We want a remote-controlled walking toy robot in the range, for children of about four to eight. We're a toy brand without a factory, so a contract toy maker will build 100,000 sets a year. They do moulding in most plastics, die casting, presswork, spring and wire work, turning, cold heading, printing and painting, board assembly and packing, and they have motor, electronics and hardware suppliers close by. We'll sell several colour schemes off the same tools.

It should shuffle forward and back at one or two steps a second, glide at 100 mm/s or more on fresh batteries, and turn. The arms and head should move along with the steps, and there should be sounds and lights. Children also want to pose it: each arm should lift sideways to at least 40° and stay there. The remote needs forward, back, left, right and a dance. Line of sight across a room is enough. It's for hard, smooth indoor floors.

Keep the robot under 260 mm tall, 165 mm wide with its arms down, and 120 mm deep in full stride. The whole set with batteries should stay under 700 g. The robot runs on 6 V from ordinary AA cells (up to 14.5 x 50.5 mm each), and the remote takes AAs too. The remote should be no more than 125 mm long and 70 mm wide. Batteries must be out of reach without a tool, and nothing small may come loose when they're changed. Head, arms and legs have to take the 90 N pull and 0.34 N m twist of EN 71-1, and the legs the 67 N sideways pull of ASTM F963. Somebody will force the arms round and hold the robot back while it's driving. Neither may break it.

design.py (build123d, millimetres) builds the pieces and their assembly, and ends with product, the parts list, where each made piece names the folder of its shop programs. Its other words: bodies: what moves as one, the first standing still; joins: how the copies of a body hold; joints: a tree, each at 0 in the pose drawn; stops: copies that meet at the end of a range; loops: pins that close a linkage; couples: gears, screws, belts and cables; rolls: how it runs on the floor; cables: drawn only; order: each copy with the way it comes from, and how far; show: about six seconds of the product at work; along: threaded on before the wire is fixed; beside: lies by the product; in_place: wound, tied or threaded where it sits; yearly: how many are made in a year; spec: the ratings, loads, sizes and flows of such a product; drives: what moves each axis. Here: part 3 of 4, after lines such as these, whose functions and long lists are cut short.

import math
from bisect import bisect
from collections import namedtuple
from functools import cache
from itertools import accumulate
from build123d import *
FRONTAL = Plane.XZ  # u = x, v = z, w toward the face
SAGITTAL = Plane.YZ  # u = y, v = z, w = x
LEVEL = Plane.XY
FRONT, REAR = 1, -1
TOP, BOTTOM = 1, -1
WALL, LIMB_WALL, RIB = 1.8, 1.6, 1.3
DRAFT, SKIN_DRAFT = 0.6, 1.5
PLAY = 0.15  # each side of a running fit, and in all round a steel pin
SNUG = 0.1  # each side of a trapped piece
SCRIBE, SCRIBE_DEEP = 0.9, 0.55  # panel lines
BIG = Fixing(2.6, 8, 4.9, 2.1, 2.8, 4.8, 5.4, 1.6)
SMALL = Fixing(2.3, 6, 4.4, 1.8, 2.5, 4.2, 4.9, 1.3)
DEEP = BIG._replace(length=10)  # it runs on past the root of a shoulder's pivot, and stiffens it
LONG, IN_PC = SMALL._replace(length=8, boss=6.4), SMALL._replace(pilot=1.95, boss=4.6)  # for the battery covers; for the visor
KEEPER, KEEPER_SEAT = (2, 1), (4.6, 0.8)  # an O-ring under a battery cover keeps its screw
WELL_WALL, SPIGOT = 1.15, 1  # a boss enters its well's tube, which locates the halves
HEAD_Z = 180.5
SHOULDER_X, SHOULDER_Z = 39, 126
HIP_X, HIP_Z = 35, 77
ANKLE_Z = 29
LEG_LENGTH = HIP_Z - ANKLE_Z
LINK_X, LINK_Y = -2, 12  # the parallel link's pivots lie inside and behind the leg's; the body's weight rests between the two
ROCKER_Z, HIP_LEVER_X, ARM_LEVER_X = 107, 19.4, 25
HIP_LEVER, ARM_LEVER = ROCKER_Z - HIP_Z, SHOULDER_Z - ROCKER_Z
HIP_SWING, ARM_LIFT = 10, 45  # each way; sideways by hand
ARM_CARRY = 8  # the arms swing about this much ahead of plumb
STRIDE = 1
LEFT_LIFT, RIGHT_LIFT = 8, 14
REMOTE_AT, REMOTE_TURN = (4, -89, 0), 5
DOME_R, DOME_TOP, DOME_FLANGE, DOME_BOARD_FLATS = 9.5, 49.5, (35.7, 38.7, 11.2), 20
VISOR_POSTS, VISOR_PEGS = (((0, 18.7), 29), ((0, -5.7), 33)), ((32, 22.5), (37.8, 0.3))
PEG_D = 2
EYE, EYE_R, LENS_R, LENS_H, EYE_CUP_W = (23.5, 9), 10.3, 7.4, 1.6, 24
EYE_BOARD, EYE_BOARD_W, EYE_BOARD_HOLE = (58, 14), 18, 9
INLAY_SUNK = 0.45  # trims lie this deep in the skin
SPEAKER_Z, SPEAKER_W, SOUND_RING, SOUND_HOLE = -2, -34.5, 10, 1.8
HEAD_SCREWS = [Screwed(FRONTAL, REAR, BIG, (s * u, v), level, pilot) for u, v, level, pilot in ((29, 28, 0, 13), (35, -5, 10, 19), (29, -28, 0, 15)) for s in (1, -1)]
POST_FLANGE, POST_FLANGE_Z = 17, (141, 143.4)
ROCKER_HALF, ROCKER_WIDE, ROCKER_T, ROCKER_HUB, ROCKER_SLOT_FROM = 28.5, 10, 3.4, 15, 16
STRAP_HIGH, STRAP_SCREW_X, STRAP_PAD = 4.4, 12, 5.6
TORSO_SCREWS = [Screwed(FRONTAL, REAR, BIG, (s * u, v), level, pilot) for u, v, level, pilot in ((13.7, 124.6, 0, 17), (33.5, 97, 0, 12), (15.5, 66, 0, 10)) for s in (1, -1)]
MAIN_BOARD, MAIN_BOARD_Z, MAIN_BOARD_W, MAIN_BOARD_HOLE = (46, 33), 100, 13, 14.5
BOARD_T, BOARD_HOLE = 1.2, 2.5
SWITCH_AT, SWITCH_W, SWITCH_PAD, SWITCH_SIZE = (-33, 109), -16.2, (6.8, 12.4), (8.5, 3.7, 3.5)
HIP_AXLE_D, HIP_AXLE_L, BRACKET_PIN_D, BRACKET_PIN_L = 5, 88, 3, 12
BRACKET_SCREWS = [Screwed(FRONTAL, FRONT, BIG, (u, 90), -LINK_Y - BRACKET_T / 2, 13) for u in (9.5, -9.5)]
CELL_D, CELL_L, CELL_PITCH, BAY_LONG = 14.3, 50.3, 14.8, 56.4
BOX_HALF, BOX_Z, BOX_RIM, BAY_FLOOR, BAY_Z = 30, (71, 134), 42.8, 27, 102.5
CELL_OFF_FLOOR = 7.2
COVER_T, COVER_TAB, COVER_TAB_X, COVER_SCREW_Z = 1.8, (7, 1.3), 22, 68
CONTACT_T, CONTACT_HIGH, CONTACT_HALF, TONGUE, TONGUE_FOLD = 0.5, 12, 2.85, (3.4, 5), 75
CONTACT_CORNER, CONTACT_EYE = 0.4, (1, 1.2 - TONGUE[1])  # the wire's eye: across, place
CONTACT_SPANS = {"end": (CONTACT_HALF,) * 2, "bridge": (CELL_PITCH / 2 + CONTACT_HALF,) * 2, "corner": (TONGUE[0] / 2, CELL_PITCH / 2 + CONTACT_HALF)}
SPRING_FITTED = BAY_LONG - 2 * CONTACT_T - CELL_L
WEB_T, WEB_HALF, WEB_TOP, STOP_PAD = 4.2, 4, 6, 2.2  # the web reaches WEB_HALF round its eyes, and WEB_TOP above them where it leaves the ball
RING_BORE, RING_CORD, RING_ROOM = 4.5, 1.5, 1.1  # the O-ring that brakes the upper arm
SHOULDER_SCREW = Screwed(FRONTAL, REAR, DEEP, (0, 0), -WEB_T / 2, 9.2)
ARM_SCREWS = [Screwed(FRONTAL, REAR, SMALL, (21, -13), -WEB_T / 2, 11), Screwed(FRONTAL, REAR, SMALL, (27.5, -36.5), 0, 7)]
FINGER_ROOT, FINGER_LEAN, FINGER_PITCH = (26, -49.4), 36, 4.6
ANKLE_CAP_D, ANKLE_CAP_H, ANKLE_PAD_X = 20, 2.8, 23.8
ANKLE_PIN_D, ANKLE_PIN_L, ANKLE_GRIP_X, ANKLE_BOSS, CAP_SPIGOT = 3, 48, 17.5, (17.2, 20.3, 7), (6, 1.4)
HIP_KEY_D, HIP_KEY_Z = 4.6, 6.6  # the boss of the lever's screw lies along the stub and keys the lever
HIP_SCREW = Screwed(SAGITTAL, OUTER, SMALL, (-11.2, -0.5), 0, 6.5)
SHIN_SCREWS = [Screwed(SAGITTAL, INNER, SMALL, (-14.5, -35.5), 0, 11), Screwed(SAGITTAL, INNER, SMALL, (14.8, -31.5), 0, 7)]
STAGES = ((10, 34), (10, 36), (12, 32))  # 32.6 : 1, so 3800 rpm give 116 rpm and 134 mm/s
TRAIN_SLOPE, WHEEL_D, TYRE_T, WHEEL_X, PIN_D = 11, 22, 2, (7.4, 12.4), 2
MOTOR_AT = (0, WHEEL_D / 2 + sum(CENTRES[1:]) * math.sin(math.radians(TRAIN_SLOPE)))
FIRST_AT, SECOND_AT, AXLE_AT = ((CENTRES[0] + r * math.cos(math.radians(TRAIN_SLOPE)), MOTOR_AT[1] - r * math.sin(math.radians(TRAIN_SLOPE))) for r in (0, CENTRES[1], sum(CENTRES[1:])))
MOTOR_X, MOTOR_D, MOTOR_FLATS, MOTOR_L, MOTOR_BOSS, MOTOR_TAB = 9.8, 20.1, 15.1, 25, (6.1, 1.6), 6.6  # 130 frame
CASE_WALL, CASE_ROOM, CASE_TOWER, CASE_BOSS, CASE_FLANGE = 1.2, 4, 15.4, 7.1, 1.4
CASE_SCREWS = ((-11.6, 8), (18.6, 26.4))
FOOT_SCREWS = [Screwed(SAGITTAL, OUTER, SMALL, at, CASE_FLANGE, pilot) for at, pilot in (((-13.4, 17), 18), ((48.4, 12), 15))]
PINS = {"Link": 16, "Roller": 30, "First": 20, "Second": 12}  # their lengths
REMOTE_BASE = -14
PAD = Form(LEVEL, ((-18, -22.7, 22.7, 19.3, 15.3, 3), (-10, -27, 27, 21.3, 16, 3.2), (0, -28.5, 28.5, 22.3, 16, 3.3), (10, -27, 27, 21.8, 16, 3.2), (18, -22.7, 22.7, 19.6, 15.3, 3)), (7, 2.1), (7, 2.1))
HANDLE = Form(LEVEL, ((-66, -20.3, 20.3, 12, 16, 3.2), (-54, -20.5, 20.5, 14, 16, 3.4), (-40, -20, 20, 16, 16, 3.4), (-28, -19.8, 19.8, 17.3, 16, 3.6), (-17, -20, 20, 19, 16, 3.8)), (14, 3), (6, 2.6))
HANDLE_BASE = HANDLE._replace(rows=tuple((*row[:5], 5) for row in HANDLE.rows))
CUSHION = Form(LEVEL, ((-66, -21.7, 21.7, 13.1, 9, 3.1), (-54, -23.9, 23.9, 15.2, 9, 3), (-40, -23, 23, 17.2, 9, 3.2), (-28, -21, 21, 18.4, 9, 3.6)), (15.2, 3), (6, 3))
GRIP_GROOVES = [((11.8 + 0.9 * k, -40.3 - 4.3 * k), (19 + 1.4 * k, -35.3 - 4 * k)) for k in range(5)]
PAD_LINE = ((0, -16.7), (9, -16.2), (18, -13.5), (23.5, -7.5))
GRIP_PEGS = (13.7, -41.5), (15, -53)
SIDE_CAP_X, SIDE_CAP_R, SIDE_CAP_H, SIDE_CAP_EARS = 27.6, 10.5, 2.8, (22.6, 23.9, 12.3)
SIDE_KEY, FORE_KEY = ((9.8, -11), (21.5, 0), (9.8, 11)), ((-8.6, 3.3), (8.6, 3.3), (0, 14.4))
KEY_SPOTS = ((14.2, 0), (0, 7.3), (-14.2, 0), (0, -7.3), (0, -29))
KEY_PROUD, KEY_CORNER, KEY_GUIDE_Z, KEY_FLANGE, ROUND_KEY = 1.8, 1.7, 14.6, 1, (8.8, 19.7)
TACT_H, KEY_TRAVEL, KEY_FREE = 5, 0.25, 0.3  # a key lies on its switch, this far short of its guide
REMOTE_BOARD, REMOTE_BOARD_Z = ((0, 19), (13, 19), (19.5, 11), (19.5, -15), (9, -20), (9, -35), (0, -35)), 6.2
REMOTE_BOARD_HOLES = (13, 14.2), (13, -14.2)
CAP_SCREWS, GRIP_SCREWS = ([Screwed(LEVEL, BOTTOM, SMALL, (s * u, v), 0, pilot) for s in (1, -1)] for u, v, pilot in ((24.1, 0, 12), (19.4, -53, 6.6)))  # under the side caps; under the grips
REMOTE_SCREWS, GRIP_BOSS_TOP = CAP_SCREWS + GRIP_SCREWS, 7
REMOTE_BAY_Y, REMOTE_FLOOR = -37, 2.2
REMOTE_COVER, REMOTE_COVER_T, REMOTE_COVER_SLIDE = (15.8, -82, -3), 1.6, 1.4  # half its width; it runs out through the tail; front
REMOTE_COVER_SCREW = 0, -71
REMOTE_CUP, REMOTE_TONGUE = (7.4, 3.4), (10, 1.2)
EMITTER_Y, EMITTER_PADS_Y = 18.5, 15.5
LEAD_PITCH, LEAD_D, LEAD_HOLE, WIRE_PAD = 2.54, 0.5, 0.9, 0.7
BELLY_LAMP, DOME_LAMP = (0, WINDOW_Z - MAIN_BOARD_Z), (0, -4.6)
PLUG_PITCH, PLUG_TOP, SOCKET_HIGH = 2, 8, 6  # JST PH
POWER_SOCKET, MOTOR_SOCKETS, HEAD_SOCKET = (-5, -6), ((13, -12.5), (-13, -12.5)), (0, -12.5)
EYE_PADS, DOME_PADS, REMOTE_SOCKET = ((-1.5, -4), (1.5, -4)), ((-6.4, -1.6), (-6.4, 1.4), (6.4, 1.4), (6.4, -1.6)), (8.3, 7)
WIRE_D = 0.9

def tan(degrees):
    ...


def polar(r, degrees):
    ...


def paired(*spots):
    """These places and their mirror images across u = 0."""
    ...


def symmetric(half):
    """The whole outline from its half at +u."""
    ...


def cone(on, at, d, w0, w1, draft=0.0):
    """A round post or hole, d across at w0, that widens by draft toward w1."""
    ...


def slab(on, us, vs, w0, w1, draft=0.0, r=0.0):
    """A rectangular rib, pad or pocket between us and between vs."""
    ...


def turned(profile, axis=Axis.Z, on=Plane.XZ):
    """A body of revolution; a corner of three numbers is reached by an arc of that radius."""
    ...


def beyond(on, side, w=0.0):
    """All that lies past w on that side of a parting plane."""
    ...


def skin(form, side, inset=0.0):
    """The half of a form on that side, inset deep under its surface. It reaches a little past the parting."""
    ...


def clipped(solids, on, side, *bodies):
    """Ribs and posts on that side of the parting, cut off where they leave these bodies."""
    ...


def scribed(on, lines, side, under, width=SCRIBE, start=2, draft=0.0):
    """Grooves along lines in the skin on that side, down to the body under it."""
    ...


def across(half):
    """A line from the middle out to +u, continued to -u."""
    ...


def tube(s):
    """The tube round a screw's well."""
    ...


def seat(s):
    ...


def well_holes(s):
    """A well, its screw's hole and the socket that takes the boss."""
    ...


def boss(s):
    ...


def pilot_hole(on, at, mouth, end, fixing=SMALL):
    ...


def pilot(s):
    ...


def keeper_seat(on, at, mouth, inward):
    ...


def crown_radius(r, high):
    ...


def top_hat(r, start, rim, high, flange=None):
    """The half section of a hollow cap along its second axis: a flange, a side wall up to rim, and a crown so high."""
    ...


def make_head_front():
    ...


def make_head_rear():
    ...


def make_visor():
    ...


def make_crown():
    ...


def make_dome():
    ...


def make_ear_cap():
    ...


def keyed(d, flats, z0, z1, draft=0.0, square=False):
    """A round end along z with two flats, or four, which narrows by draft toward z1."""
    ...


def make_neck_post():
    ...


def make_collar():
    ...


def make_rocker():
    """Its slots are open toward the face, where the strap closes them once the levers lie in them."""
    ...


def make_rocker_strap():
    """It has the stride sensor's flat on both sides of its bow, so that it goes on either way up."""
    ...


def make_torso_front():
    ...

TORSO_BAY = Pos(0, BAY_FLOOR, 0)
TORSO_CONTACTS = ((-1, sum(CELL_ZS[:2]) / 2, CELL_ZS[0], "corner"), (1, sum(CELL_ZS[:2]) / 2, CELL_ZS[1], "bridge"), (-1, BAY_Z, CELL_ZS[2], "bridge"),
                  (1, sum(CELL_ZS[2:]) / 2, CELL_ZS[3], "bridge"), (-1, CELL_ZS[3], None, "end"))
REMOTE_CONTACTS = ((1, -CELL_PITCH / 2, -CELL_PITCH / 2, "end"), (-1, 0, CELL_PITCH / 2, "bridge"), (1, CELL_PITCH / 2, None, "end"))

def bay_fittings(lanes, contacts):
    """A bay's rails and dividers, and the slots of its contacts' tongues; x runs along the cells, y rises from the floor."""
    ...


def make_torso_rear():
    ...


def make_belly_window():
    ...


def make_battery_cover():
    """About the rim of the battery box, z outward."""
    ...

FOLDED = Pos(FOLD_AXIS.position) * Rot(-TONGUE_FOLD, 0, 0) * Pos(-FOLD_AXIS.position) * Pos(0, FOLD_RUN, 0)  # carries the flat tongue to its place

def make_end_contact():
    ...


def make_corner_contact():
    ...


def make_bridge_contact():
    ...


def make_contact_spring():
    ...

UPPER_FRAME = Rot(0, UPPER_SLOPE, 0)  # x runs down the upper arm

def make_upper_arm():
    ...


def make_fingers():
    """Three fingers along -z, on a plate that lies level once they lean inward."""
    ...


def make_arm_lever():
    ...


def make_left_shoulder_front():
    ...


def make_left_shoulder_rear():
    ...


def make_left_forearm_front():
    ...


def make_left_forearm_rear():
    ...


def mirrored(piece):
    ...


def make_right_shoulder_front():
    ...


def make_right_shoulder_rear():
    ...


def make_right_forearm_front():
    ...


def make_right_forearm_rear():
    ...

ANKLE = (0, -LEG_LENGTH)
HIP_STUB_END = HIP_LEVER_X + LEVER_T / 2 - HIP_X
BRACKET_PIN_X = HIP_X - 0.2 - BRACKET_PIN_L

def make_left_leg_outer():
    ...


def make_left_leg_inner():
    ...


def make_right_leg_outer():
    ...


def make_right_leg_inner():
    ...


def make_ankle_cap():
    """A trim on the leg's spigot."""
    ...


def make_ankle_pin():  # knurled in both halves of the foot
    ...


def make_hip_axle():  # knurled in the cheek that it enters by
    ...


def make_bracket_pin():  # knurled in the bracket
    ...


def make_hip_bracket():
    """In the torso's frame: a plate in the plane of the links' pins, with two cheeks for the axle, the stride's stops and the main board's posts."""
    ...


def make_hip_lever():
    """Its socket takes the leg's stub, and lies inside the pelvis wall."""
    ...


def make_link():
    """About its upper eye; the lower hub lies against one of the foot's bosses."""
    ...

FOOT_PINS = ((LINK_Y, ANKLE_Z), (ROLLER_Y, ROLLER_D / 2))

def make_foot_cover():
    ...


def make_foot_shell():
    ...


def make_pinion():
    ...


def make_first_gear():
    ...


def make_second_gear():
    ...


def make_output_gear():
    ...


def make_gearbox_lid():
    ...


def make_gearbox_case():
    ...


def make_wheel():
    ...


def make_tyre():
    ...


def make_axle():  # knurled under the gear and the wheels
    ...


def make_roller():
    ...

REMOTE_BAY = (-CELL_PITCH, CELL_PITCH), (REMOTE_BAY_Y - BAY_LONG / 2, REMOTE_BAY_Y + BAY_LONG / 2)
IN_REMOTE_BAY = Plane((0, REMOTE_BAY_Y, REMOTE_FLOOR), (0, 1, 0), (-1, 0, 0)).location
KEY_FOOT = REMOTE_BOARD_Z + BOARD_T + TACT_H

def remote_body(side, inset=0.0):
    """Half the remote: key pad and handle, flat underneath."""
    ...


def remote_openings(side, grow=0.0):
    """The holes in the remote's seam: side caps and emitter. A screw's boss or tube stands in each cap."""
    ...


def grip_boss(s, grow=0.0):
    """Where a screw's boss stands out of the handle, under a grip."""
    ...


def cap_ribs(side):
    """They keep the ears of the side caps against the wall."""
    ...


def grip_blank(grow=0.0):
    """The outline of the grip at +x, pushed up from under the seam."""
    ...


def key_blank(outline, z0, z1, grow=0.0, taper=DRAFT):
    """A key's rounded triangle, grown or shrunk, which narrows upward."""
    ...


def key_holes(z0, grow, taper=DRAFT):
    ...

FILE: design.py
def make_remote_top():
    board_spots, board_top = paired(*REMOTE_BOARD_HOLES), REMOTE_BOARD_Z + BOARD_T
    seat_of_grip = grip_blank(SNUG).cut(skin(HANDLE, TOP, INLAY_SUNK))
    with BuildPart() as top:
        add(remote_body(TOP))
        add(remote_body(TOP, WALL), mode=Mode.SUBTRACT)
        add(beyond(LEVEL, TOP), mode=Mode.INTERSECT)
        add([seat_of_grip, mirrored(grip_blank(SNUG)).cut(skin(HANDLE, TOP, INLAY_SUNK))], mode=Mode.SUBTRACT)
        posts = [*map(boss, REMOTE_SCREWS), *(cone(LEVEL, at, SMALL.boss, board_top, 30, DRAFT) for at in board_spots)]
        add(clipped([*posts, *cap_ribs(TOP), *key_holes(KEY_GUIDE_Z + KEY_FREE, PLAY + LIMB_WALL, -DRAFT)], LEVEL, TOP, *remote_body(TOP, WALL / 2)))
        add([*key_holes(KEY_GUIDE_Z - 4, PLAY + 0.03), *remote_openings(TOP)], mode=Mode.SUBTRACT)
        add([grip_boss(s).cut(skin(HANDLE, TOP, WALL / 2)) for s in GRIP_SCREWS])
        add([cone(LEVEL, at, PEG_D + 2 * SNUG, 4, 30) for at in paired(*GRIP_PEGS)], mode=Mode.SUBTRACT)
        add([groove.cut(skin(HANDLE, TOP, SCRIBE_DEEP)) for groove in scribed(LEVEL, [across(PAD_LINE)], TOP, skin(PAD, TOP, SCRIBE_DEEP), start=11)], mode=Mode.SUBTRACT)
        add([*map(pilot, REMOTE_SCREWS), *(pilot_hole(LEVEL, at, board_top, board_top + 7) for at in board_spots)], mode=Mode.SUBTRACT)
    return top.part


def remote_bay(wall=0.0):
    """The remote's cell bay, grown by wall."""
    (x0, x1), (y0, y1) = REMOTE_BAY
    return slab(LEVEL, (x0 - wall, x1 + wall), (y0 - wall, y1 + wall), REMOTE_FLOOR + wall, REMOTE_BASE + (0.8 if wall else -1), DRAFT, r=1.5 + wall)


def cover_seat(grow=0.0):
    """The cover's recess, and the channel of its screw's cup, long enough to slide it off its tongue."""
    (half, tail, front), (cup, deep), screw = REMOTE_COVER, REMOTE_CUP, REMOTE_COVER_SCREW[1]
    r = cup / 2 + PLAY + grow
    return [slab(LEVEL, (-half - grow, half + grow), (tail - grow, front + grow), REMOTE_BASE + REMOTE_COVER_T + grow, REMOTE_BASE - 1, r=2),
            slab(LEVEL, (-r, r), (screw - r - REMOTE_COVER_SLIDE, screw + r), REMOTE_BASE + deep + grow, REMOTE_BASE - 1, 1, r=r - 0.3)]


def tongue_ways():
    """Where the cover's tongue passes the floor of its recess, and the room over its ledge."""
    front, half = REMOTE_COVER[2], REMOTE_TONGUE[0] / 2 + PLAY
    return [slab(LEVEL, (-half, half), (front - 1.8 - REMOTE_COVER_SLIDE, front), REMOTE_BASE - 1, REMOTE_BASE + 3.4), slab(LEVEL, (-half, half), (front - 0.5, front + RIB + 0.3), REMOTE_BASE + WALL, -8)]


def make_remote_bottom():
    ribs, slots = bay_fittings((-CELL_PITCH / 2, CELL_PITCH / 2), REMOTE_CONTACTS)
    with BuildPart() as bottom:
        add(remote_body(BOTTOM))
        add(remote_body(BOTTOM, WALL), mode=Mode.SUBTRACT)
        add(beyond(LEVEL, BOTTOM), mode=Mode.INTERSECT)
        post = cone(LEVEL, REMOTE_COVER_SCREW, LONG.boss - 0.4, REMOTE_BASE + 10.6, -20, DRAFT)
        add(clipped([*cover_seat(RIB), post, remote_bay(SMALL.floor), *cap_ribs(BOTTOM), *map(tube, REMOTE_SCREWS)], LEVEL, BOTTOM, *remote_body(BOTTOM, WALL / 3)))
        add([slab(LEVEL, (s * 6 - 0.55, s * 6 + 0.55), (-34, -25), REMOTE_BOARD_Z, REMOTE_FLOOR + SMALL.floor - 0.5, DRAFT) for s in (1, -1)])  # under the round key
        add([remote_bay(), *cover_seat(), *tongue_ways(), *remote_openings(BOTTOM)], mode=Mode.SUBTRACT)
        add([IN_REMOTE_BAY * rib for rib in ribs])
        add([IN_REMOTE_BAY * slot for slot in slots], mode=Mode.SUBTRACT)
        add(keeper_seat(LEVEL, REMOTE_COVER_SCREW, REMOTE_BASE + REMOTE_CUP[1], 1), mode=Mode.SUBTRACT)
        add([pilot_hole(LEVEL, REMOTE_COVER_SCREW, REMOTE_BASE + REMOTE_CUP[1], 0), *(hole for s in REMOTE_SCREWS for hole in well_holes(s))], mode=Mode.SUBTRACT)
    return bottom.part


def make_remote_cover():
    (half, tail, front), (cup, deep), (wide, thick) = REMOTE_COVER, REMOTE_CUP, REMOTE_TONGUE
    inside, ledge = REMOTE_BASE + REMOTE_COVER_T, REMOTE_BASE + WALL + SNUG
    with BuildPart() as cover:
        add(slab(LEVEL, (PLAY - half, half - PLAY), (tail, front - PLAY), REMOTE_BASE, inside, r=2))
        add(skin(HANDLE_BASE, BOTTOM).fuse(beyond(FRONTAL, REAR, -REMOTE_BAY_Y)), mode=Mode.INTERSECT)  # flush with the tail
        add(cone(LEVEL, REMOTE_COVER_SCREW, cup, inside - 0.5, REMOTE_BASE + deep))
        add([slab(LEVEL, (-wide / 2, wide / 2), (front - 1.5, front - PLAY), inside - 0.5, ledge + thick), slab(LEVEL, (-wide / 2, wide / 2), (front - 1, front + REMOTE_COVER_SLIDE - 0.3), ledge, ledge + thick)])  # tongue
        add([cone(LEVEL, REMOTE_COVER_SCREW, SMALL.well, REMOTE_BASE - 1, REMOTE_BASE + deep - SMALL.floor), cone(LEVEL, REMOTE_COVER_SCREW, SMALL.clear, -20, 0)], mode=Mode.SUBTRACT)
    return cover.part


@cache
def make_right_grip():
    with BuildPart() as grip:
        add(skin(CUSHION, TOP) & grip_blank())
        add(scribed(LEVEL, GRIP_GROOVES, TOP, skin(CUSHION, TOP, 0.35), 1.4), mode=Mode.SUBTRACT)
        add([skin(HANDLE, TOP, INLAY_SUNK), grip_boss(GRIP_SCREWS[0], SNUG)], mode=Mode.SUBTRACT)
        add(beyond(LEVEL, TOP), mode=Mode.INTERSECT)
        add([cone(LEVEL, at, PEG_D, 9, 30) & skin(HANDLE, TOP, -0.2) for at in GRIP_PEGS])
    return grip.part


def make_left_grip():
    return mirrored(make_right_grip())


def cap_notches(grow=0.0):
    """A side cap's rim straddles a screw's boss above, at +x, and its tube below."""
    x, notches = CAP_SCREWS[0].at[0], []
    for side, d in ((TOP, SMALL.boss), (BOTTOM, SMALL.well + 2 * WELL_WALL)):
        r, reach = d / 2 + SIDE_CAP_R * tan(DRAFT) + SNUG + grow, side * (SIDE_CAP_R + 1)
        notches += [cone(SAGITTAL, (0, x), 2 * r, 0, reach), slab(LEVEL, (0, reach), (-r, r), x, SIDE_CAP_EARS[0] - 1, 3)]
    return notches


def make_side_cap():
    start, end, reach = SIDE_CAP_EARS
    with BuildPart() as cap:
        add(turned(top_hat(SIDE_CAP_R, start, SIDE_CAP_X, SIDE_CAP_H)))
        add([slab(LEVEL, (-2.5, 2.5), (s * (SIDE_CAP_R - 1), s * reach), start, end) for s in (1, -1)])
        add(cap_notches(), mode=Mode.SUBTRACT)
    return cap.part


def arrow_key(outline, spot):
    flange = KEY_GUIDE_Z - KEY_FLANGE
    with BuildPart() as key:
        add(key_blank(outline, flange, 30) & skin(PAD, TOP, -KEY_PROUD))
        fillet(key.faces().sort_by(Axis.Z)[-1].edges(), 0.7)
        add(key_blank(outline, 10, 30, -2.2, 0).cut(skin(PAD, TOP, 0.7 - KEY_PROUD)), mode=Mode.SUBTRACT)  # the sunk arrow
        add(key_blank(outline, flange, KEY_GUIDE_Z, 0.9))
        add(key_blank(outline, flange - 0.5, 25, -1.2) & skin(PAD, TOP, 0.3), mode=Mode.SUBTRACT)
        add(cone(LEVEL, spot, 2.2, KEY_FOOT, 25, DRAFT) & skin(PAD, TOP, -0.2))
    return key.part


def make_side_key():
    return arrow_key(SIDE_KEY, KEY_SPOTS[0])


def make_fore_key():
    return arrow_key(FORE_KEY, KEY_SPOTS[1])


def make_round_key():
    r, top, flange = ROUND_KEY[0] / 2, ROUND_KEY[1], KEY_GUIDE_Z - KEY_FLANGE
    with BuildPart() as key:
        add(turned([(0, KEY_FOOT), (1.1, KEY_FOOT), (1.2, top - 2), (r - 1.4, top - 2), (r - 1.3, flange), (r + 0.9, flange), (r + 0.9, KEY_GUIDE_Z), (r, KEY_GUIDE_Z), (r - 0.1, top - 0.8),
                    (r - 0.9, top, -0.8), (2.2, top), (0, top - 0.5, crown_radius(2.2, 0.5))]))
    return key.part


# ---------------------------------------------------------------- boards
def lead_holes(*lamps):
    return [(u + s * LEAD_PITCH / 2, v) for u, v in lamps for s in (-1, 1)]


def make_main_board():
    with BuildPart() as board:
        with BuildSketch():
            RectangleRounded(*MAIN_BOARD, 2)
            with Locations(*paired((MAIN_BOARD_HOLE, 0))):
                Circle(BOARD_HOLE / 2, mode=Mode.SUBTRACT)
            with Locations(*lead_holes(BELLY_LAMP)):
                Circle(LEAD_HOLE / 2, mode=Mode.SUBTRACT)
        extrude(amount=BOARD_T)
    return board.part


def make_eye_board():
    with BuildPart() as board:
        with BuildSketch():
            RectangleRounded(*EYE_BOARD, 2)
            with Locations(*paired((EYE_BOARD_HOLE, 0))):
                Circle(BOARD_HOLE / 2, mode=Mode.SUBTRACT)
            with Locations(*lead_holes(*paired((EYE[0], 0)))):
                Circle(LEAD_HOLE / 2, mode=Mode.SUBTRACT)
            with Locations(*EYE_PADS):
                Circle(WIRE_PAD / 2, mode=Mode.SUBTRACT)
        extrude(amount=BOARD_T)
    return board.part


def make_dome_board():
    with BuildPart() as board:
        with BuildSketch():
            Circle(DOME_FLANGE[2])
            Rectangle(3 * DOME_FLANGE[2], DOME_BOARD_FLATS, mode=Mode.INTERSECT)
            with Locations(*lead_holes(DOME_LAMP)):
                Circle(LEAD_HOLE / 2, mode=Mode.SUBTRACT)
            with Locations(*DOME_PADS):
                Circle(WIRE_PAD / 2, mode=Mode.SUBTRACT)
        extrude(amount=BOARD_T)
    return board.part


def make_remote_board():
    with BuildPart() as board:
        with BuildSketch() as outline:
            Polygon(*symmetric(REMOTE_BOARD[1:-1])[::-1], align=None)
            fillet(outline.vertices(), 1)
            with Locations(*paired(*REMOTE_BOARD_HOLES)):
                Circle(BOARD_HOLE / 2, mode=Mode.SUBTRACT)
            with Locations(*lead_holes((0, EMITTER_PADS_Y))):
                Circle(LEAD_HOLE / 2, mode=Mode.SUBTRACT)
        extrude(amount=BOARD_T)
    return board.part


# ---------------------------------------------------------------- bought parts
UP, DOWN = (Align.CENTER, Align.CENTER, Align.MIN), (Align.CENTER, Align.CENTER, Align.MAX)


def tapping_screw(fixing):
    d, length, r = fixing.d, fixing.length, fixing.head / 2
    with BuildPart() as screw:
        add(turned([(0, -length), (0.1 * d, -length), (d / 2, 0.8 * d - length), (d / 2, 0), (r, 0), (r, 0.48 * d), (0.66 * r, 0.83 * d), (0, 0.83 * d)]))
        with BuildSketch(Plane.XY.offset(0.83 * d)):
            Rectangle(d, 0.22 * d)
            Rectangle(0.22 * d, d)
        extrude(amount=-0.45 * d, mode=Mode.SUBTRACT)
    return screw.part


def make_big_screw():
    return tapping_screw(BIG)


def make_deep_screw():
    return tapping_screw(DEEP)


def make_small_screw():
    return tapping_screw(SMALL)


def make_long_screw():
    return tapping_screw(LONG)


def dowel(length, d=PIN_D, bevel=0.2):
    with BuildPart() as pin:
        Cylinder(d / 2, length, align=UP)
        chamfer(pin.edges().filter_by(GeomType.CIRCLE), bevel)
    return pin.part


def make_link_pin():
    return dowel(PINS["Link"])


def make_roller_pin():
    return dowel(PINS["Roller"])


def make_first_pin():
    return dowel(PINS["First"])


def make_second_pin():
    return dowel(PINS["Second"])


def o_ring(inside, cord):
    with BuildPart() as ring:
        Torus((inside + cord) / 2, cord / 2)
    return ring.part


def make_friction_ring():
    return o_ring(RING_BORE, RING_CORD)


def make_keeper_ring():
    return o_ring(*KEEPER)


def make_cable_tie():
    """Drawn tight round the head's eight wires; it bears on the neck's box."""
    with BuildPart() as tie:
        with BuildSketch():
            RectangleRounded(8.4, 5.4, 2.2)
            with Locations((5.4, 0)):
                RectangleRounded(4, 4.4, 0.5)  # lock
            RectangleRounded(6.4, 3.4, 1.2, mode=Mode.SUBTRACT)
        extrude(amount=2.5)
    return tie.part


def make_cell():
    with BuildPart() as cell:
        Cylinder(CELL_D / 2, CELL_L - 1.2, align=UP)
        chamfer(cell.edges().filter_by(GeomType.CIRCLE), 0.4)
        Cylinder(2.55, CELL_L, align=UP)
    return cell.part


def make_motor():
    with BuildPart() as motor:
        add(keyed(MOTOR_D, MOTOR_FLATS, 5 - MOTOR_L, 0))
        fillet(motor.faces().sort_by(Axis.Z)[-1].edges(), 0.9)
        add(keyed(MOTOR_D - 1, MOTOR_FLATS - 1, -MOTOR_L, 5 - MOTOR_L))  # end cap
        Cylinder(MOTOR_BOSS[0] / 2, MOTOR_BOSS[1], align=UP)
        Cylinder(PIN_D / 2 + 0.02, 2 * MOTOR_BOSS[1] + 2, mode=Mode.SUBTRACT)
        with Locations((0, 0, -MOTOR_L)):
            Cylinder(MOTOR_BOSS[0] / 2, 1.5, align=DOWN)  # rear bearing
        with Locations((-MOTOR_TAB, 0, -MOTOR_L), (MOTOR_TAB, 0, -MOTOR_L)):
            Box(0.4, 2, 3, align=DOWN)  # terminals
    return motor.part


def make_motor_shaft():
    with BuildPart() as shaft:
        with Locations((0, 0, -2.5)):
            Cylinder(PIN_D / 2, 11.5, align=UP)
        chamfer(shaft.edges().group_by(Axis.Z)[-1], 0.2)
    return shaft.part


def make_speaker():
    with BuildPart() as speaker:
        add(turned([(0, -5), (6.75, -5), (6.75, -3.1), (11.4, -3.1), (11.7, -1.1), (14, -1.1), (14, 0), (12, 0), (12, -0.4), (9.2, -0.4), (4.9, -1.8), (0, -0.6, -crown_radius(4.9, 1.2))]))
        with Locations((0, -8.9, -3.1)):
            Box(5.1, 3.6, 0.6, align=DOWN)  # terminals
    return speaker.part


def lamp(d, high):
    """A leaded lamp with its flange on z = 0."""
    return turned([(0, 0), (d / 2 + 0.4, 0), (d / 2 + 0.4, 1), (d / 2, 1), (d / 2, high - d / 2), (0, high, -d / 2)])


def board_lamp(d, high):
    with BuildPart() as led:
        add(lamp(d, high))
        with Locations(*lead_holes((0, 0))):
            Cylinder(LEAD_D / 2, 2.6, align=DOWN)
    return led.part


def make_lamp():
    return board_lamp(5, 8.6)


def make_dome_lamp():
    return board_lamp(3, 5.2)

def make_emitter():
    """Its leads are bent up to the board."""
    back = EMITTER_Y - EMITTER_PADS_Y
    with BuildPart() as led:
        add(Rot(-90, 0, 0) * lamp(5, 8.6))
        with Locations(*((u, 0, 0) for u, _ in lead_holes((0, 0)))):
            Box(LEAD_D, back, LEAD_D, align=(Align.CENTER, Align.MAX, Align.CENTER))
        with Locations(*((u, -back, -LEAD_D / 2) for u, _ in lead_holes((0, 0)))):
            Box(LEAD_D, LEAD_D, REMOTE_BOARD_Z + BOARD_T + 1, align=UP)
    return led.part


def make_switch_body():
    with BuildPart() as body:
        Box(8.1, 3.3, 3.5, align=UP)
        with Locations((0, 0, 0.8)):
            Box(8.5, 3.7, 2.7, align=UP)  # steel frame
        with Locations((0, 0, 3.5)):
            Box(4, 1.7, 2, mode=Mode.SUBTRACT)
        with Locations((-2.5, 0, 0), (0, 0, 0), (2.5, 0, 0)):
            Box(0.6, 0.4, 3.2, align=DOWN)
    return body.part


def make_switch_lever():
    with BuildPart() as lever:
        with Locations((-1, 0, 2.55)):
            Box(2, 1.5, 5.95, align=UP)
    return lever.part


def make_key_switch():
    with BuildPart() as body:
        Box(6, 6, 3.5, align=UP)
        with Locations((0, -2.25, 0), (0, 2.25, 0)):
            Box(9, 0.7, 0.3, align=UP)  # terminals
        with Locations((0, 0, 3.5)):
            Cylinder(1.85, 2 * (0.8 + KEY_TRAVEL), mode=Mode.SUBTRACT)
    return body.part


def make_key_button():
    with BuildPart() as button:
        with Locations((0, 0, TACT_H)):
            Cylinder(1.75, 2.3, align=DOWN)
        chamfer(button.faces().sort_by(Axis.Z)[-1].edges(), 0.15)
    return button.part


def socket(ways):
    with BuildPart() as body:
        Box(PLUG_PITCH * ways + 1.9, 4.5, SOCKET_HIGH, align=UP)
        with Locations((0, 0, 1.4)):
            Box(PLUG_PITCH * ways + 0.9, 3.5, SOCKET_HIGH, align=UP, mode=Mode.SUBTRACT)
        with Locations((0, 2, 2.4)):
            Box(1.2, 1, SOCKET_HIGH, align=UP, mode=Mode.SUBTRACT)  # keyway
    return body.part


def plug(ways):
    with BuildPart() as body:
        with Locations((0, 0, 1.4)):
            Box(PLUG_PITCH * ways + 0.92, 3.52, PLUG_TOP - 1.4, align=UP)
        with Locations((0, 2, 2.6)):
            Box(1, 0.5, PLUG_TOP - 2.6, align=UP)  # key
        with Locations((0, 0, PLUG_TOP)):
            Box(PLUG_PITCH * ways + 1.8, 4.5, 0.8, align=DOWN)
    return body.part


def make_socket():
    return socket(2)


def make_plug():
    return plug(2)


def make_power_socket():
    return socket(4)


def make_power_plug():
    return plug(4)


def make_head_socket():
    return socket(8)


def make_head_plug():
    return plug(8)


# ---------------------------------------------------------------- places
LEFT, RIGHT = 1, -1
SIDES = {LEFT: "left", RIGHT: "right"}


def neck_turn(stride):
    return math.degrees(math.atan(HIP_LEVER * math.sin(math.radians(stride)) / HIP_LEVER_X))


def arm_swing(stride):
    return math.degrees(math.asin(ARM_LEVER_X * tan(neck_turn(stride)) / ARM_LEVER))


def frame(origin, x, z):
    return Plane(origin, x, z).location


def screw_at(s):
    return s.on.location * Pos(*s.at, seat(s)) * Rot(90 - 90 * s.side, 0, 0)


FLIP = Rot(180, 0, 0)
ABOUT = {LEFT: Rot(0, 0, 0), RIGHT: Rot(0, 0, 180)}
LIFT = {LEFT: LEFT_LIFT, RIGHT: RIGHT_LIFT}
ALONG_X = {s: ABOUT[s] * SAGITTAL.location for s in SIDES}  # z points outward on that side
neck = Rot(0, 0, neck_turn(STRIDE))
head = neck * Pos(0, 0, HEAD_Z)
arm_lever = {s: Pos(s * ARM_LEVER_X, 0, SHOULDER_Z) * Rot(s * arm_swing(STRIDE), 0, 0) for s in SIDES}
shoulder = {s: Pos(s * SHOULDER_X, 0, SHOULDER_Z) * Rot(s * arm_swing(STRIDE) - ARM_CARRY, 0, 0) for s in SIDES}
arm = {s: shoulder[s] * Rot(0, -s * LIFT[s], 0) for s in SIDES}
leg = {s: Pos(s * HIP_X, 0, HIP_Z) * Rot(-s * STRIDE, 0, 0) for s in SIDES}
foot = {s: Pos((leg[s] * Pos(0, 0, -LEG_LENGTH)).position) * Pos(0, 0, -ANKLE_Z) for s in SIDES}
train = {s: foot[s] * SAGITTAL.location for s in SIDES}
rocker = neck * Pos(0, 0, ROCKER_Z)
main_board = FRONTAL.location * Pos(0, MAIN_BOARD_Z, MAIN_BOARD_W)
eye_board = head * FRONTAL.location * Pos(0, EYE[1], EYE_BOARD_W - BOARD_T)
dome_board = head * Pos(0, 0, DOME_FLANGE[0] - BOARD_T)
speaker = head * frame((0, -SPEAKER_W, SPEAKER_Z), (1, 0, 0), (0, 1, 0)) * Rot(0, 0, 180)
switch = frame((SWITCH_AT[0], -SWITCH_W - SWITCH_SIZE[2], SWITCH_AT[1]), (0, 0, 1), (0, 1, 0))
cover = Pos(0, BOX_RIM, 0) * frame((0, 0, 0), (-1, 0, 0), (0, 1, 0))
remote = Pos(REMOTE_AT) * Rot(0, 0, REMOTE_TURN) * Pos(0, 0, -REMOTE_BASE)
remote_board = remote * Pos(0, 0, REMOTE_BOARD_Z)
key_switches = [remote_board * Pos(*at, BOARD_T) * Rot(0, 0, 90 if at[0] else 0) for at in KEY_SPOTS]
two_way = [*(main_board * Pos(*at, BOARD_T) for at in MOTOR_SOCKETS), remote_board * Pos(*REMOTE_SOCKET) * FLIP]
four_way, eight_way = (main_board * Pos(*at, BOARD_T) for at in (POWER_SOCKET, HEAD_SOCKET))

# In a bay x runs along the cells, y rises from its floor and z runs across them.
BAYS = ((TORSO_BAY, TORSO_CONTACTS), (remote * IN_REMOTE_BAY, REMOTE_CONTACTS))
plates = {kind: [bay * frame((s * BAY_LONG / 2, 0, z), (0, 0, s), (-s, 0, 0)) for bay, contacts in BAYS for s, z, _, k in contacts if k == kind] for kind in CONTACT_SPANS}
springs = [bay * frame((s * (BAY_LONG / 2 - CONTACT_T), CELL_OFF_FLOOR, z), (0, 0, s), (-s, 0, 0)) for bay, contacts in BAYS for s, _, z, _ in contacts if z is not None]


def sided(s, place):
    """A screw's place on the left limb, carried over to that side."""
    p, z = place.position, Plane(place).z_dir
    return Plane((s * p.X, p.Y, p.Z), z_dir=(s * z.X, z.Y, z.Z)).location


if __name__ == "__main__":
    big_screw, small_screw, link_pin, roller_pin, first_pin, second_pin = make_big_screw(), make_small_screw(), make_link_pin(), make_roller_pin(), make_first_pin(), make_second_pin()
    ear_cap, upper_arm, fingers, lever, hip_lever, link, ankle_cap = make_ear_cap(), make_upper_arm(), make_fingers(), make_arm_lever(), make_hip_lever(), make_link(), make_ankle_cap()
    foot_shell, foot_cover, gearbox_case, gearbox_lid, motor, motor_shaft = make_foot_shell(), make_foot_cover(), make_gearbox_case(), make_gearbox_lid(), make_motor(), make_motor_shaft()
    pinion, first_gear, second_gear, output_gear, axle, wheel, tyre, roller = make_pinion(), make_first_gear(), make_second_gear(), make_output_gear(), make_axle(), make_wheel(), make_tyre(), make_roller()
    end_contact, bridge_contact, spring, cell, led, two_socket, two_plug = make_end_contact(), make_bridge_contact(), make_contact_spring(), make_cell(), make_lamp(), make_socket(), make_plug()
    friction_ring, side_cap, side_key, fore_key, key_switch, key_button = make_friction_ring(), make_side_cap(), make_side_key(), make_fore_key(), make_key_switch(), make_key_button()
    long_screw, deep_screw, keeper_ring, bracket_pin, ankle_pin = make_long_screw(), make_deep_screw(), make_keeper_ring(), make_bracket_pin(), make_ankle_pin()
    motor_places = [train[s] * Pos(*MOTOR_AT, MOTOR_X) * Rot(0, 0, 90) for s in SIDES]
    wheel_places = [foot[s] * Pos(0, *AXLE_AT) * ALONG_X[t] * Pos(0, 0, WHEEL_X[0]) for s in SIDES for t in SIDES]
    assembly = Compound(children=[
        Location() * make_torso_rear(),  # Torso rear-1
        Location() * make_torso_front(),  # Torso front-1
        *[screw_at(s) * big_screw for s in TORSO_SCREWS],  # Torso screw
        Location() * make_belly_window(),  # Belly window-1
        Location() * make_collar(),  # Collar-1
        cover * make_battery_cover(),  # Battery cover-1
        cover * Pos(0, COVER_SCREW_Z, SMALL.floor) * long_screw,  # Cover screw-1
        cover * Pos(0, COVER_SCREW_Z, -KEEPER_SEAT[1] / 2) * keeper_ring,  # Keeper ring-1
        main_board * make_main_board(),  # Main board-1
        *[main_board * Pos(*at, BOARD_T) * small_screw for at in paired((MAIN_BOARD_HOLE, 0))],  # Board screw
        main_board * Pos(*BELLY_LAMP, BOARD_T) * led,  # Lamp-1
        *[place * two_socket for place in two_way],  # Socket
        *[place * two_plug for place in two_way],  # Plug
        four_way * make_power_socket(),  # Power socket-1
        four_way * make_power_plug(),  # Power plug-1
        eight_way * make_head_socket(),  # Head socket-1
        eight_way * make_head_plug(),  # Head plug-1
        switch * make_switch_body(),  # Switch-1
        switch * make_switch_lever(),  # Switch lever-1
        plates["corner"][0] * make_corner_contact(),  # Corner contact-1
        *[place * end_contact for place in plates["end"]],  # End contact
        *[place * bridge_contact for place in plates["bridge"]],  # Bridge contact
        *[place * spring for place in springs],  # Contact spring
        *[place * Pos(0, 0, SPRING_FITTED) * cell for place in springs],  # Cell
        head * make_head_front(),  # Head front-1
        head * make_head_rear(),  # Head rear-1
        *[head * screw_at(s) * big_screw for s in HEAD_SCREWS],  # Head screw
        head * make_visor(),  # Visor-1
        *[head * FRONTAL.location * Pos(*at, w - SMALL.floor) * FLIP * small_screw for at, w in VISOR_POSTS],  # Visor screw
        head * make_crown(),  # Crown-1
        head * make_dome(),  # Dome-1
        *[head * ALONG_X[s] * ear_cap for s in SIDES],  # Ear cap
        eye_board * make_eye_board(),  # Eye board-1
        *[eye_board * Pos(*at) * FLIP * small_screw for at in paired((EYE_BOARD_HOLE, 0))],  # Board screw
        *[eye_board * Pos(*at, BOARD_T) * led for at in paired((EYE[0], 0))],  # Lamp
        dome_board * make_dome_board(),  # Dome board-1
        dome_board * Pos(*DOME_LAMP, BOARD_T) * make_dome_lamp(),  # Dome lamp-1
        speaker * make_speaker(),  # Speaker-1
        neck * make_neck_post(),  # Neck post-1
        neck * Pos(0, 0, POST_FLANGE_Z[1] + SNUG + RIB) * make_cable_tie(),  # Cable tie-1
        rocker * make_rocker(),  # Rocker-1
        rocker * make_rocker_strap(),  # Rocker strap-1
        *[rocker * FRONTAL.location * Pos(*at, ROCKER_WIDE / 2) * long_screw for at in paired((STRAP_SCREW_X, 0))],  # Strap screw
        *[arm_lever[s] * lever for s in SIDES],  # Arm lever
        shoulder[LEFT] * make_left_shoulder_front(),  # Left shoulder front-1
        shoulder[LEFT] * make_left_shoulder_rear(),  # Left shoulder rear-1
        shoulder[RIGHT] * make_right_shoulder_front(),  # Right shoulder front-1
        shoulder[RIGHT] * make_right_shoulder_rear(),  # Right shoulder rear-1
        *[shoulder[s] * screw_at(SHOULDER_SCREW) * deep_screw for s in SIDES],  # Shoulder screw
        *[shoulder[s] * FRONTAL.location * Pos(0, 0, (WEB_T + RING_ROOM) / 2) * friction_ring for s in SIDES],  # Friction ring
        *[arm[s] * ABOUT[s] * UPPER_FRAME * upper_arm for s in SIDES],  # Upper arm
        arm[LEFT] * make_left_forearm_front(),  # Left forearm front-1
        arm[LEFT] * make_left_forearm_rear(),  # Left forearm rear-1
        arm[RIGHT] * make_right_forearm_front(),  # Right forearm front-1
        arm[RIGHT] * make_right_forearm_rear(),  # Right forearm rear-1
        *[arm[s] * sided(s, screw_at(at)) * small_screw for s in SIDES for at in ARM_SCREWS],  # Arm screw
        *[arm[s] * ABOUT[s] * Pos(FINGER_ROOT[0], 0, FINGER_ROOT[1]) * Rot(0, FINGER_LEAN, 0) * fingers for s in SIDES],  # Fingers
        Location() * make_hip_bracket(),  # Hip bracket-1
        *[screw_at(s) * big_screw for s in BRACKET_SCREWS],  # Bracket screw
        SAGITTAL.location * Pos(0, HIP_Z, -HIP_AXLE_L / 2) * make_hip_axle(),  # Hip axle-1
        *[Pos(0, LINK_Y, HIP_Z) * ALONG_X[s] * Pos(0, 0, BRACKET_PIN_X) * bracket_pin for s in SIDES],  # Bracket pin
        *[leg[s] * ABOUT[s] * Pos(HIP_LEVER_X - HIP_X, 0, 0) * hip_lever for s in SIDES],  # Hip lever
        *[leg[s] * ALONG_X[s] * Pos(0, HIP_KEY_Z, HIP_STUB_END - SMALL.floor) * FLIP * small_screw for s in SIDES],  # Lever screw
        leg[LEFT] * make_left_leg_inner(),  # Left leg inner-1
        leg[LEFT] * make_left_leg_outer(),  # Left leg outer-1
        leg[RIGHT] * make_right_leg_inner(),  # Right leg inner-1
        leg[RIGHT] * make_right_leg_outer(),  # Right leg outer-1
        *[leg[s] * sided(s, screw_at(at)) * small_screw for s in SIDES for at in (HIP_SCREW, *SHIN_SCREWS)],  # Leg screw
        *[leg[s] * Pos(0, *ANKLE) * ALONG_X[t] * Pos(0, 0, ANKLE_PAD_X) * ankle_cap for s in SIDES for t in SIDES],  # Ankle cap
        *[Pos(s * LINK_X, LINK_Y, 0) * leg[s] * link for s in SIDES],  # Link
        *[train[s] * Pos(0, ANKLE_Z, -ANKLE_PIN_L / 2) * ankle_pin for s in SIDES],  # Ankle pin
        *[foot[s] * foot_shell for s in SIDES],  # Foot shell
        *[foot[s] * foot_cover for s in SIDES],  # Foot cover
        *[foot[s] * screw_at(at) * small_screw for s in SIDES for at in FOOT_SCREWS],  # Foot screw
        *[train[s] * Pos(*FOOT_PINS[0], -PINS["Link"] / 2) * link_pin for s in SIDES],  # Link pin
        *[train[s] * Pos(*FOOT_PINS[1], -PINS["Roller"] / 2) * roller_pin for s in SIDES],  # Roller pin
        *[foot[s] * Pos(0, *FOOT_PINS[1]) * ALONG_X[t] * roller for s in SIDES for t in SIDES],  # Roller
        *[foot[s] * gearbox_case for s in SIDES],  # Gearbox case
        *[foot[s] * gearbox_lid for s in SIDES],  # Gearbox lid
        *[train[s] * Pos(*at, CASE_FLANGE) * small_screw for s in SIDES for at in CASE_SCREWS],  # Gearbox screw
        *[place * motor for place in motor_places],  # Motor
        *[place * motor_shaft for place in motor_places],  # Motor shaft
        *[train[s] * Pos(*MOTOR_AT) * pinion for s in SIDES],  # Pinion
        *[train[s] * Pos(*FIRST_AT, -3) * first_pin for s in SIDES],  # First pin
        *[train[s] * Pos(*FIRST_AT) * first_gear for s in SIDES],  # First gear
        *[train[s] * Pos(*SECOND_AT, -6) * second_pin for s in SIDES],  # Second pin
        *[train[s] * Pos(*SECOND_AT) * second_gear for s in SIDES],  # Second gear
        *[train[s] * Pos(*AXLE_AT) * output_gear for s in SIDES],  # Output gear
        *[train[s] * Pos(*AXLE_AT) * axle for s in SIDES],  # Axle
        *[place * wheel for place in wheel_places],  # Wheel
        *[place * tyre for place in wheel_places],  # Tyre
        remote * make_remote_top(),  # Remote top-1
        remote * make_remote_bottom(),  # Remote bottom-1
        *[remote * screw_at(s) * small_screw for s in REMOTE_SCREWS],  # Remote screw
        remote * make_remote_cover(),  # Remote cover-1
        remote * Pos(*REMOTE_COVER_SCREW, REMOTE_BASE + REMOTE_CUP[1] - SMALL.floor) * FLIP * long_screw,  # Cover screw-2
        remote * Pos(*REMOTE_COVER_SCREW, REMOTE_BASE + REMOTE_CUP[1] + KEEPER_SEAT[1] / 2) * keeper_ring,  # Keeper ring-2
        remote * make_right_grip(),  # Right grip-1
        remote * make_left_grip(),  # Left grip-1
        *[remote * ALONG_X[s] * Rot(0, 0, 90) * side_cap for s in SIDES],  # Side cap
        *[remote * ABOUT[s] * side_key for s in SIDES],  # Side key
        *[remote * ABOUT[s] * fore_key for s in SIDES],  # Fore key
        remote * Pos(*KEY_SPOTS[-1]) * make_round_key(),  # Round key-1
        remote_board * make_remote_board(),  # Remote board-1
        *[remote_board * Pos(*at) * FLIP * small_screw for at in paired(*REMOTE_BOARD_HOLES)],  # Board screw
        *[place * key_switch for place in key_switches],  # Key switch
        *[place * key_button for place in key_switches],  # Key button
        remote * Pos(0, EMITTER_Y, 0) * make_emitter(),  # Emitter-1
    ])


# ---------------------------------------------------------------- product
WHITE, CYAN, BLUE, BLACK, NATURAL = "#eeedf2 plastic", "#0a9fd0 plastic", "#0a38c4 translucent plastic", "black plastic", "#e9e4d2 plastic"
POM = "acetal (POM)"
MOTOR, SWITCH, TACT = "small brushed DC motor 130, 6 V, 4800 rpm, knurled shaft", "slide switch SPDT, 8.5 x 3.7, 2 mm travel, lever 5, 0.5 A", "tactile switch 6 x 6 x 5, surface mount, 1.6 N"
MOTOR_RATED, MOTOR_STALL, MOTOR_RPM, EFFICIENCY = 0.00083, 0.0043, 3800, 0.7
TOY_PULL, TOY_TWIST = 90, 0.34  # N and N m: the tension and torque tests of EN 71-1
CROSS_PULL = 67  # N: the tension test of ASTM F963, across a limb
X, Y, Z = [1, 0, 0], [0, 1, 0], [0, 0, 1]
KEYS = {"right key": "Side key-1", "forward key": "Fore key-1", "left key": "Side key-2", "back key": "Fore key-2", "dance key": "Round key-1"}


def made(material, finish, *names, **more):
    return {name: {"folder": name.lower().replace(" ", "_"), "material": material, "finish": finish, **more} for name in names}


def bought(what, material, finish, grams):
    return {"bought": what, "material": material, "finish": finish, "grams": grams}


def copies(piece, *numbers):
    return [f"{piece}-{n}" for n in numbers]


def spot(place, x=0.0, y=0.0, z=0.0):
    return [round(c, 3) for c in (place * Pos(x, y, z)).position]


def way(place, x, y, z):
    return [round(c, 5) for c in (place * Pos(x, y, z)).position - place.position]


def hinge(name, on, at, axis=X, moves=None, **more):
    return {"name": name, "type": "hinge", "on": on, "moves": moves or name, "at": at, "axis": axis, **more}


def put(names, direction=None, travel=30):
    return {"put": [names] if isinstance(names, str) else names, **({"from": direction, "travel": travel} if direction else {})}


def group(name, *steps):
    return {"group": name, "steps": list(steps)}


def ball_in_slot(s, body, at, x, lever, swing):
    """A lever's ball in the rocker's slot: as the lever swings, it runs outward and toward the lever's axis."""
    high, aside = polar(lever, swing)
    out, up = polar(1, math.degrees(math.atan2(high - lever, math.hypot(x, aside) - x)))
    return {"between": ["head", body], "type": "slot", "at": at, "along": way(neck, s * out, 0, up), "axis": way(neck, -s * up, 0, out)}


def limb(s):
    """Bodies, joins, joints, loops, couples and steps of assembly of one side's arm, leg and foot."""
    side, n = SIDES[s], 1 if s == LEFT else 2
    own = lambda piece: f"{side.title()} {piece}-1"
    one = lambda piece: f"{piece}-{n}"
    two = lambda piece: copies(piece, 2 * n - 1, 2 * n)
    leg_screws = copies("Leg screw", 3 * n - 2, 3 * n - 1, 3 * n)
    hip_range = [-HIP_SWING + s * STRIDE, HIP_SWING + s * STRIDE]
    swing, swung = arm_swing(HIP_SWING), s * arm_swing(STRIDE)
    inward, outward, back, front = [-s, 0, 0], [s, 0, 0], way(shoulder[s], 0, 1, 0), way(shoulder[s], 0, -1, 0)
    bodies = {
        f"{side} shoulder": [own("shoulder front"), own("shoulder rear"), one("Shoulder screw"), one("Friction ring"), one("Arm lever")],
        f"{side} arm": [one("Upper arm"), own("forearm front"), own("forearm rear"), *two("Arm screw"), one("Fingers")],
        f"{side} leg": [own("leg inner"), own("leg outer"), *leg_screws, *two("Ankle cap"), one("Hip lever"), one("Lever screw")],
        f"{side} link": [one("Link")],
        f"{side} foot": [*map(one, ("Foot shell", "Foot cover", "Gearbox case", "Gearbox lid", "Motor", "Ankle pin", *(f"{pin} pin" for pin in PINS))), *two("Foot screw"), *two("Gearbox screw")],
        f"{side} axle": [one("Axle"), one("Output gear"), *two("Wheel"), *two("Tyre")],
        f"{side} second gear": [one("Second gear")], f"{side} first gear": [one("First gear")], f"{side} rotor": [one("Motor shaft"), one("Pinion")],
        **{f"{side} roller {k + 1}": [roller] for k, roller in enumerate(two("Roller"))}}
    joins = [*([one("Arm lever"), own(half), "press"] for half in ("shoulder front", "shoulder rear")),  # a sprung hub that slips under overload
             [one("Pinion"), one("Motor shaft"), "press"], [one("Output gear"), one("Axle"), "press"],
             *([wheel, one("Axle"), "press"] for wheel in two("Wheel")), *([tyre, wheel, "press"] for tyre, wheel in zip(two("Tyre"), two("Wheel"))),
             *([one(pin), one("Gearbox case"), "press"] for pin in ("First pin", "Second pin")), *([one(pin), one("Foot shell"), "press"] for pin in ("Link pin", "Roller pin")),
             *([one("Ankle pin"), one(half), "press"] for half in ("Foot shell", "Foot cover")), [one("Bracket pin"), "Hip bracket-1", "press"],
             *([cap, own(half), "glue"] for cap, half in zip(two("Ankle cap"), ("leg outer", "leg inner")[::s]))]
    joints = [hinge(f"{side} shoulder", "torso", spot(shoulder[s]), range=[round(-swing - swung, 1), round(swing - swung, 1)]),
              hinge(f"{side} arm lift", f"{side} shoulder", spot(shoulder[s]), way(shoulder[s], 0, -s, 0), f"{side} arm", range=[-LIFT[s], ARM_LIFT - LIFT[s]], holds_by=[one("Friction ring"), one("Upper arm")]),
              hinge(f"{side} hip", "torso", spot(leg[s]), moves=f"{side} leg", range=hip_range, holds_by="load"),  # nothing brakes it: the geared wheels hold or push the foot
              hinge(f"{side} ankle", f"{side} leg", spot(leg[s], 0, *ANKLE), moves=f"{side} foot", range=[-a for a in hip_range[::-1]]),
              hinge(f"{side} link", "torso", [s * (HIP_X + LINK_X), LINK_Y, HIP_Z], range=hip_range),
              *(hinge(f"{side} {name}", f"{side} foot", spot(train[s], *at)) for name, at in (("axle", AXLE_AT), ("second gear", SECOND_AT), ("first gear", FIRST_AT), ("rotor", MOTOR_AT), ("roller 1", FOOT_PINS[1]), ("roller 2", FOOT_PINS[1])))]
    loops = [{"between": [f"{side} link", f"{side} foot"], "at": spot(train[s], *FOOT_PINS[0]), "axis": X},
             ball_in_slot(s, f"{side} leg", spot(leg[s], s * (HIP_LEVER_X - HIP_X), 0, HIP_LEVER), HIP_LEVER_X, HIP_LEVER, HIP_SWING),
             ball_in_slot(s, f"{side} shoulder", spot(arm_lever[s], 0, 0, -ARM_LEVER), ARM_LEVER_X, -ARM_LEVER, swing)]
    couples = [{"follows": f"{side} {fast}", "drive": f"{side} {slow}", "ratio": -wheel / pinion, "between": [one(a), one(b)]}
               for (pinion, wheel), fast, slow, a, b in zip(STAGES, ("rotor", "first gear", "second gear"), ("first gear", "second gear", "axle"), ("Pinion", "First gear", "Second gear"), ("First gear", "Second gear", "Output gear"))]
    steps = [group(f"{side} ball", put(own("shoulder front")), put(one("Friction ring"), back, 10)),
             group(f"{side} motor", put([one("Motor"), one("Motor shaft")]), put(one("Pinion"), X, 10)),
             group(f"{side} axle", put(one("Axle")), put(one("Output gear"), X, 20)),
             *(group(f"{side} wheel {k + 1}", put(wheel), put(tyre, [1 - 2 * k, 0, 0], 8)) for k, (wheel, tyre) in enumerate(zip(two("Wheel"), two("Tyre")))),
             group(f"{side} gearbox", put(one("Gearbox case")), put([one("First pin"), one("Second pin")], X, 10), put(f"@{side} axle", X), put(one("Second gear"), X), put(f"@{side} motor", X, 40), put(one("First gear"), X),
                   put(one("Gearbox lid"), X), put(two("Gearbox screw"), X), put(f"@{side} wheel 1", X, 15), put(f"@{side} wheel 2", [-1, 0, 0], 15)),
             group(f"{side} foot", put(one("Foot shell")), put([one("Link pin"), one("Roller pin"), one("Ankle pin")], X, 50), put(f"@{side} gearbox", X, 45), put(two("Roller")[1], X), put(two("Roller")[0], X), put(one("Link"), X), put(one("Foot cover"), X), put(two("Foot screw"), X)),
             group(f"{side} leg", put(f"@{side} foot"), put(own("leg inner"), inward), put(own("leg outer"), outward), put(leg_screws[0], outward), put(leg_screws[1:], inward),
                   put(two("Ankle cap")[0], X, 12), put(two("Ankle cap")[1], [-1, 0, 0], 12), put(one("Hip lever"), inward, 10), put(one("Lever screw"), inward, 15)),
             group(f"{side} arm", put(own("forearm front")), put([one("Upper arm"), one("Fingers")], back, 20), put(own("forearm rear"), back, 20), put(two("Arm screw"), back, 20),
                   put(f"@{side} ball", front, 20), put(own("shoulder rear"), back, 20), put(one("Shoulder screw"), back, 20), put(one("Arm lever"), inward, 15))]
    return bodies, joins, joints, loops, couples, steps


def wire(colour, *points):
    """A wire through (body, place) points, heading at each from the one before to the one after."""
    spots = [Vector(p) for _, p in points]
    steps = [(b - a).normalized() for a, b in zip(spots, spots[1:])]
    headings = [(a + b).normalized() for a, b in zip([steps[0], *steps], [*steps, steps[-1]])]
    return {"d": WIRE_D, "finish": f"{colour} plastic", "through": [[body, list(p), [round(c, 3) for c in h]] for (body, p), h in zip(points, headings)]}


def on(body, place, *points):
    return [(body, spot(place, *p)) for p in points]


def from_tongue(plate, *heights):
    """Out of the eye of a contact's folded tongue, away from the floor."""
    return on("torso", plate * FOLDED, *((0, CONTACT_EYE[1], -high) for high in (0, *heights)))


def into_plug(place, ways, k):
    x = PLUG_PITCH * (k - (ways - 1) / 2)
    return on("torso", place, (x, 0, PLUG_TOP + 2), (x, 0, PLUG_TOP))


def motor_wire(s, k):
    """From a motor's terminal through the foot's slot, up the leg beside the link, and over the pelvis wall to the board's front."""
    side, e = SIDES[s], k - 0.5
    z = MOTOR_AT[1] + 2 * e * MOTOR_TAB
    in_foot = (-17.4, 1, z), (-17.5, 6.5, z - 2 * e), (-16 - e, 11.5 - e, 18 + 5 * e), (-10.5 - e, 9.6 - e, 25 + e), (-5, 6 - e, 29 + e), (1.5 * s - 0.5, 5.8 - e, 32.5), (2.5 * s, 6.5 - e, 37)
    in_leg = (2.5, 7 - e, -30), (2.5, 7 - e, -12), (2.8, 7.5 - e, 1), (1, 6.8 - e, 6.6), (-3, 6.5 - e, 8.8)
    in_torso = (28.5, 5.5 - e, 87.5), (26.4, 0.5, 88.3 + e), (26.2, -7, 88.2 + e), (25, -14.5, 88 + e), (21.5, -20.5, 87.8 + e), (16.4 - 2 * s * e, -24.2, 87.6 + 1.5 * e)
    return wire(("black", "red")[k], *on(f"{side} foot", foot[s], *in_foot), *on(f"{side} leg", leg[s], *((s * x, y, h) for x, y, h in in_leg)),
                *on("torso", Location(), *((s * x, y, h) for x, y, h in in_torso)), *into_plug(two_way[0 if s == LEFT else 1], 2, k))


def power_wire(k, colour, *start):
    """From a contact or the switch, past the bracket and the board's edge to its place in the plug."""
    z, x = MAIN_BOARD_Z + POWER_SOCKET[1] + k - 0.5, POWER_SOCKET[0] + PLUG_PITCH * (k - 1.5)
    return wire(colour, *start, *on("torso", Location(), (-25.8, 1, z + 2), (-25.5, -8, z + 1.5), (-24.8, -15, z + 1), (-20.5, -21, z), (x - 5, -25.5, z - k / 2)), *into_plug(four_way, 4, k))


def remote_wire(k, colour, plate):
    """It lies in a loop under the board, long enough to plug it in with the halves side by side."""
    x, e = CELL_PITCH * (0.5 - k), 0.5 - k
    loop = (x - 1, -6, 4.8), (x / 2 - 6, -1.5, 1.5), (-14.5 + e, 3, -4), (-14.5 + e, 12 - e, -7), (-5, 17.5 - e, -8.5), (5, 16 - e, -9), (REMOTE_SOCKET[0] - 2 * e, 10.5, -8)
    return wire(colour, *from_tongue(plate), *on("torso", remote, *loop), *into_plug(two_way[2], 2, k))


def head_wire(k, colour, place, u, v, z, out):
    """From a pad in the head down the neck post, and under the board to its place in the plug."""
    x, y, pin = 0.7 * (k - 3.5), 1.1 * (-1) ** k, PLUG_PITCH * (k - 3.5)
    return wire(colour, *on("head", place, (u, v, z), (u, v, z + 5 * out)), *on("head", neck, (2 * x, 2 * y, 162), (x, y, 149), (x, y, 143), (x, y, 125), (x, y, 106)),
                *on("torso", Location(), (1.4 * x, y / 2 - 1, 95), (pin * 0.8, -6, 84), (pin, -14, 80.5), (pin, -21.5, 81), (pin, -25.2, 84.6)), *into_plug(eight_way, 8, k))


limbs = [limb(s) for s in SIDES]
face_back, face_front, ahead, up, down = way(neck, 0, 1, 0), way(neck, 0, -1, 0), [0, -1, 0], Z, [0, 0, -1]
main_sockets = [*copies("Socket", 1, 2), "Power socket-1", "Head socket-1"]
sprung = ["Corner contact-1", *copies("Bridge contact", 1, 2, 3), "End contact-2", "Bridge contact-4"]

product = {
    "name": "Remote-controlled walking toy robot",
    "yearly": 100000,
    "pieces": {
        **made("ABS", WHITE, "Torso rear", "Torso front", "Battery cover", "Head front", "Head rear", "Neck post", "Rocker", "Hip bracket", "Fingers", "Foot shell", "Foot cover",
               *(f"{side} {piece}" for side in ("Left", "Right") for piece in ("shoulder front", "shoulder rear", "forearm front", "forearm rear", "leg inner", "leg outer")),
               "Remote top", "Remote bottom", "Remote cover", "Side key", "Fore key", "Round key"),
        **made("ABS", CYAN, "Collar", "Crown", "Ear cap", "Upper arm", "Ankle cap", "Side cap", "Right grip", "Left grip"),
        **made("ABS", BLACK, "Wheel"),
        **made(POM, BLACK, "Gearbox case", "Gearbox lid"),
        **made("PC", BLUE, "Visor", "Dome", "Belly window"),
        **made("PC", WHITE, "Rocker strap"),
        **made(POM, NATURAL, "Arm lever", "Hip lever", "Link", "Roller", "Pinion", "Second gear"),
        **made("PA6", NATURAL, "First gear", "Output gear"),
        **made("TPE", "dark grey rubber", "Tyre"),
        **made("cold-heading steel C10C", "nickel", "Axle"),
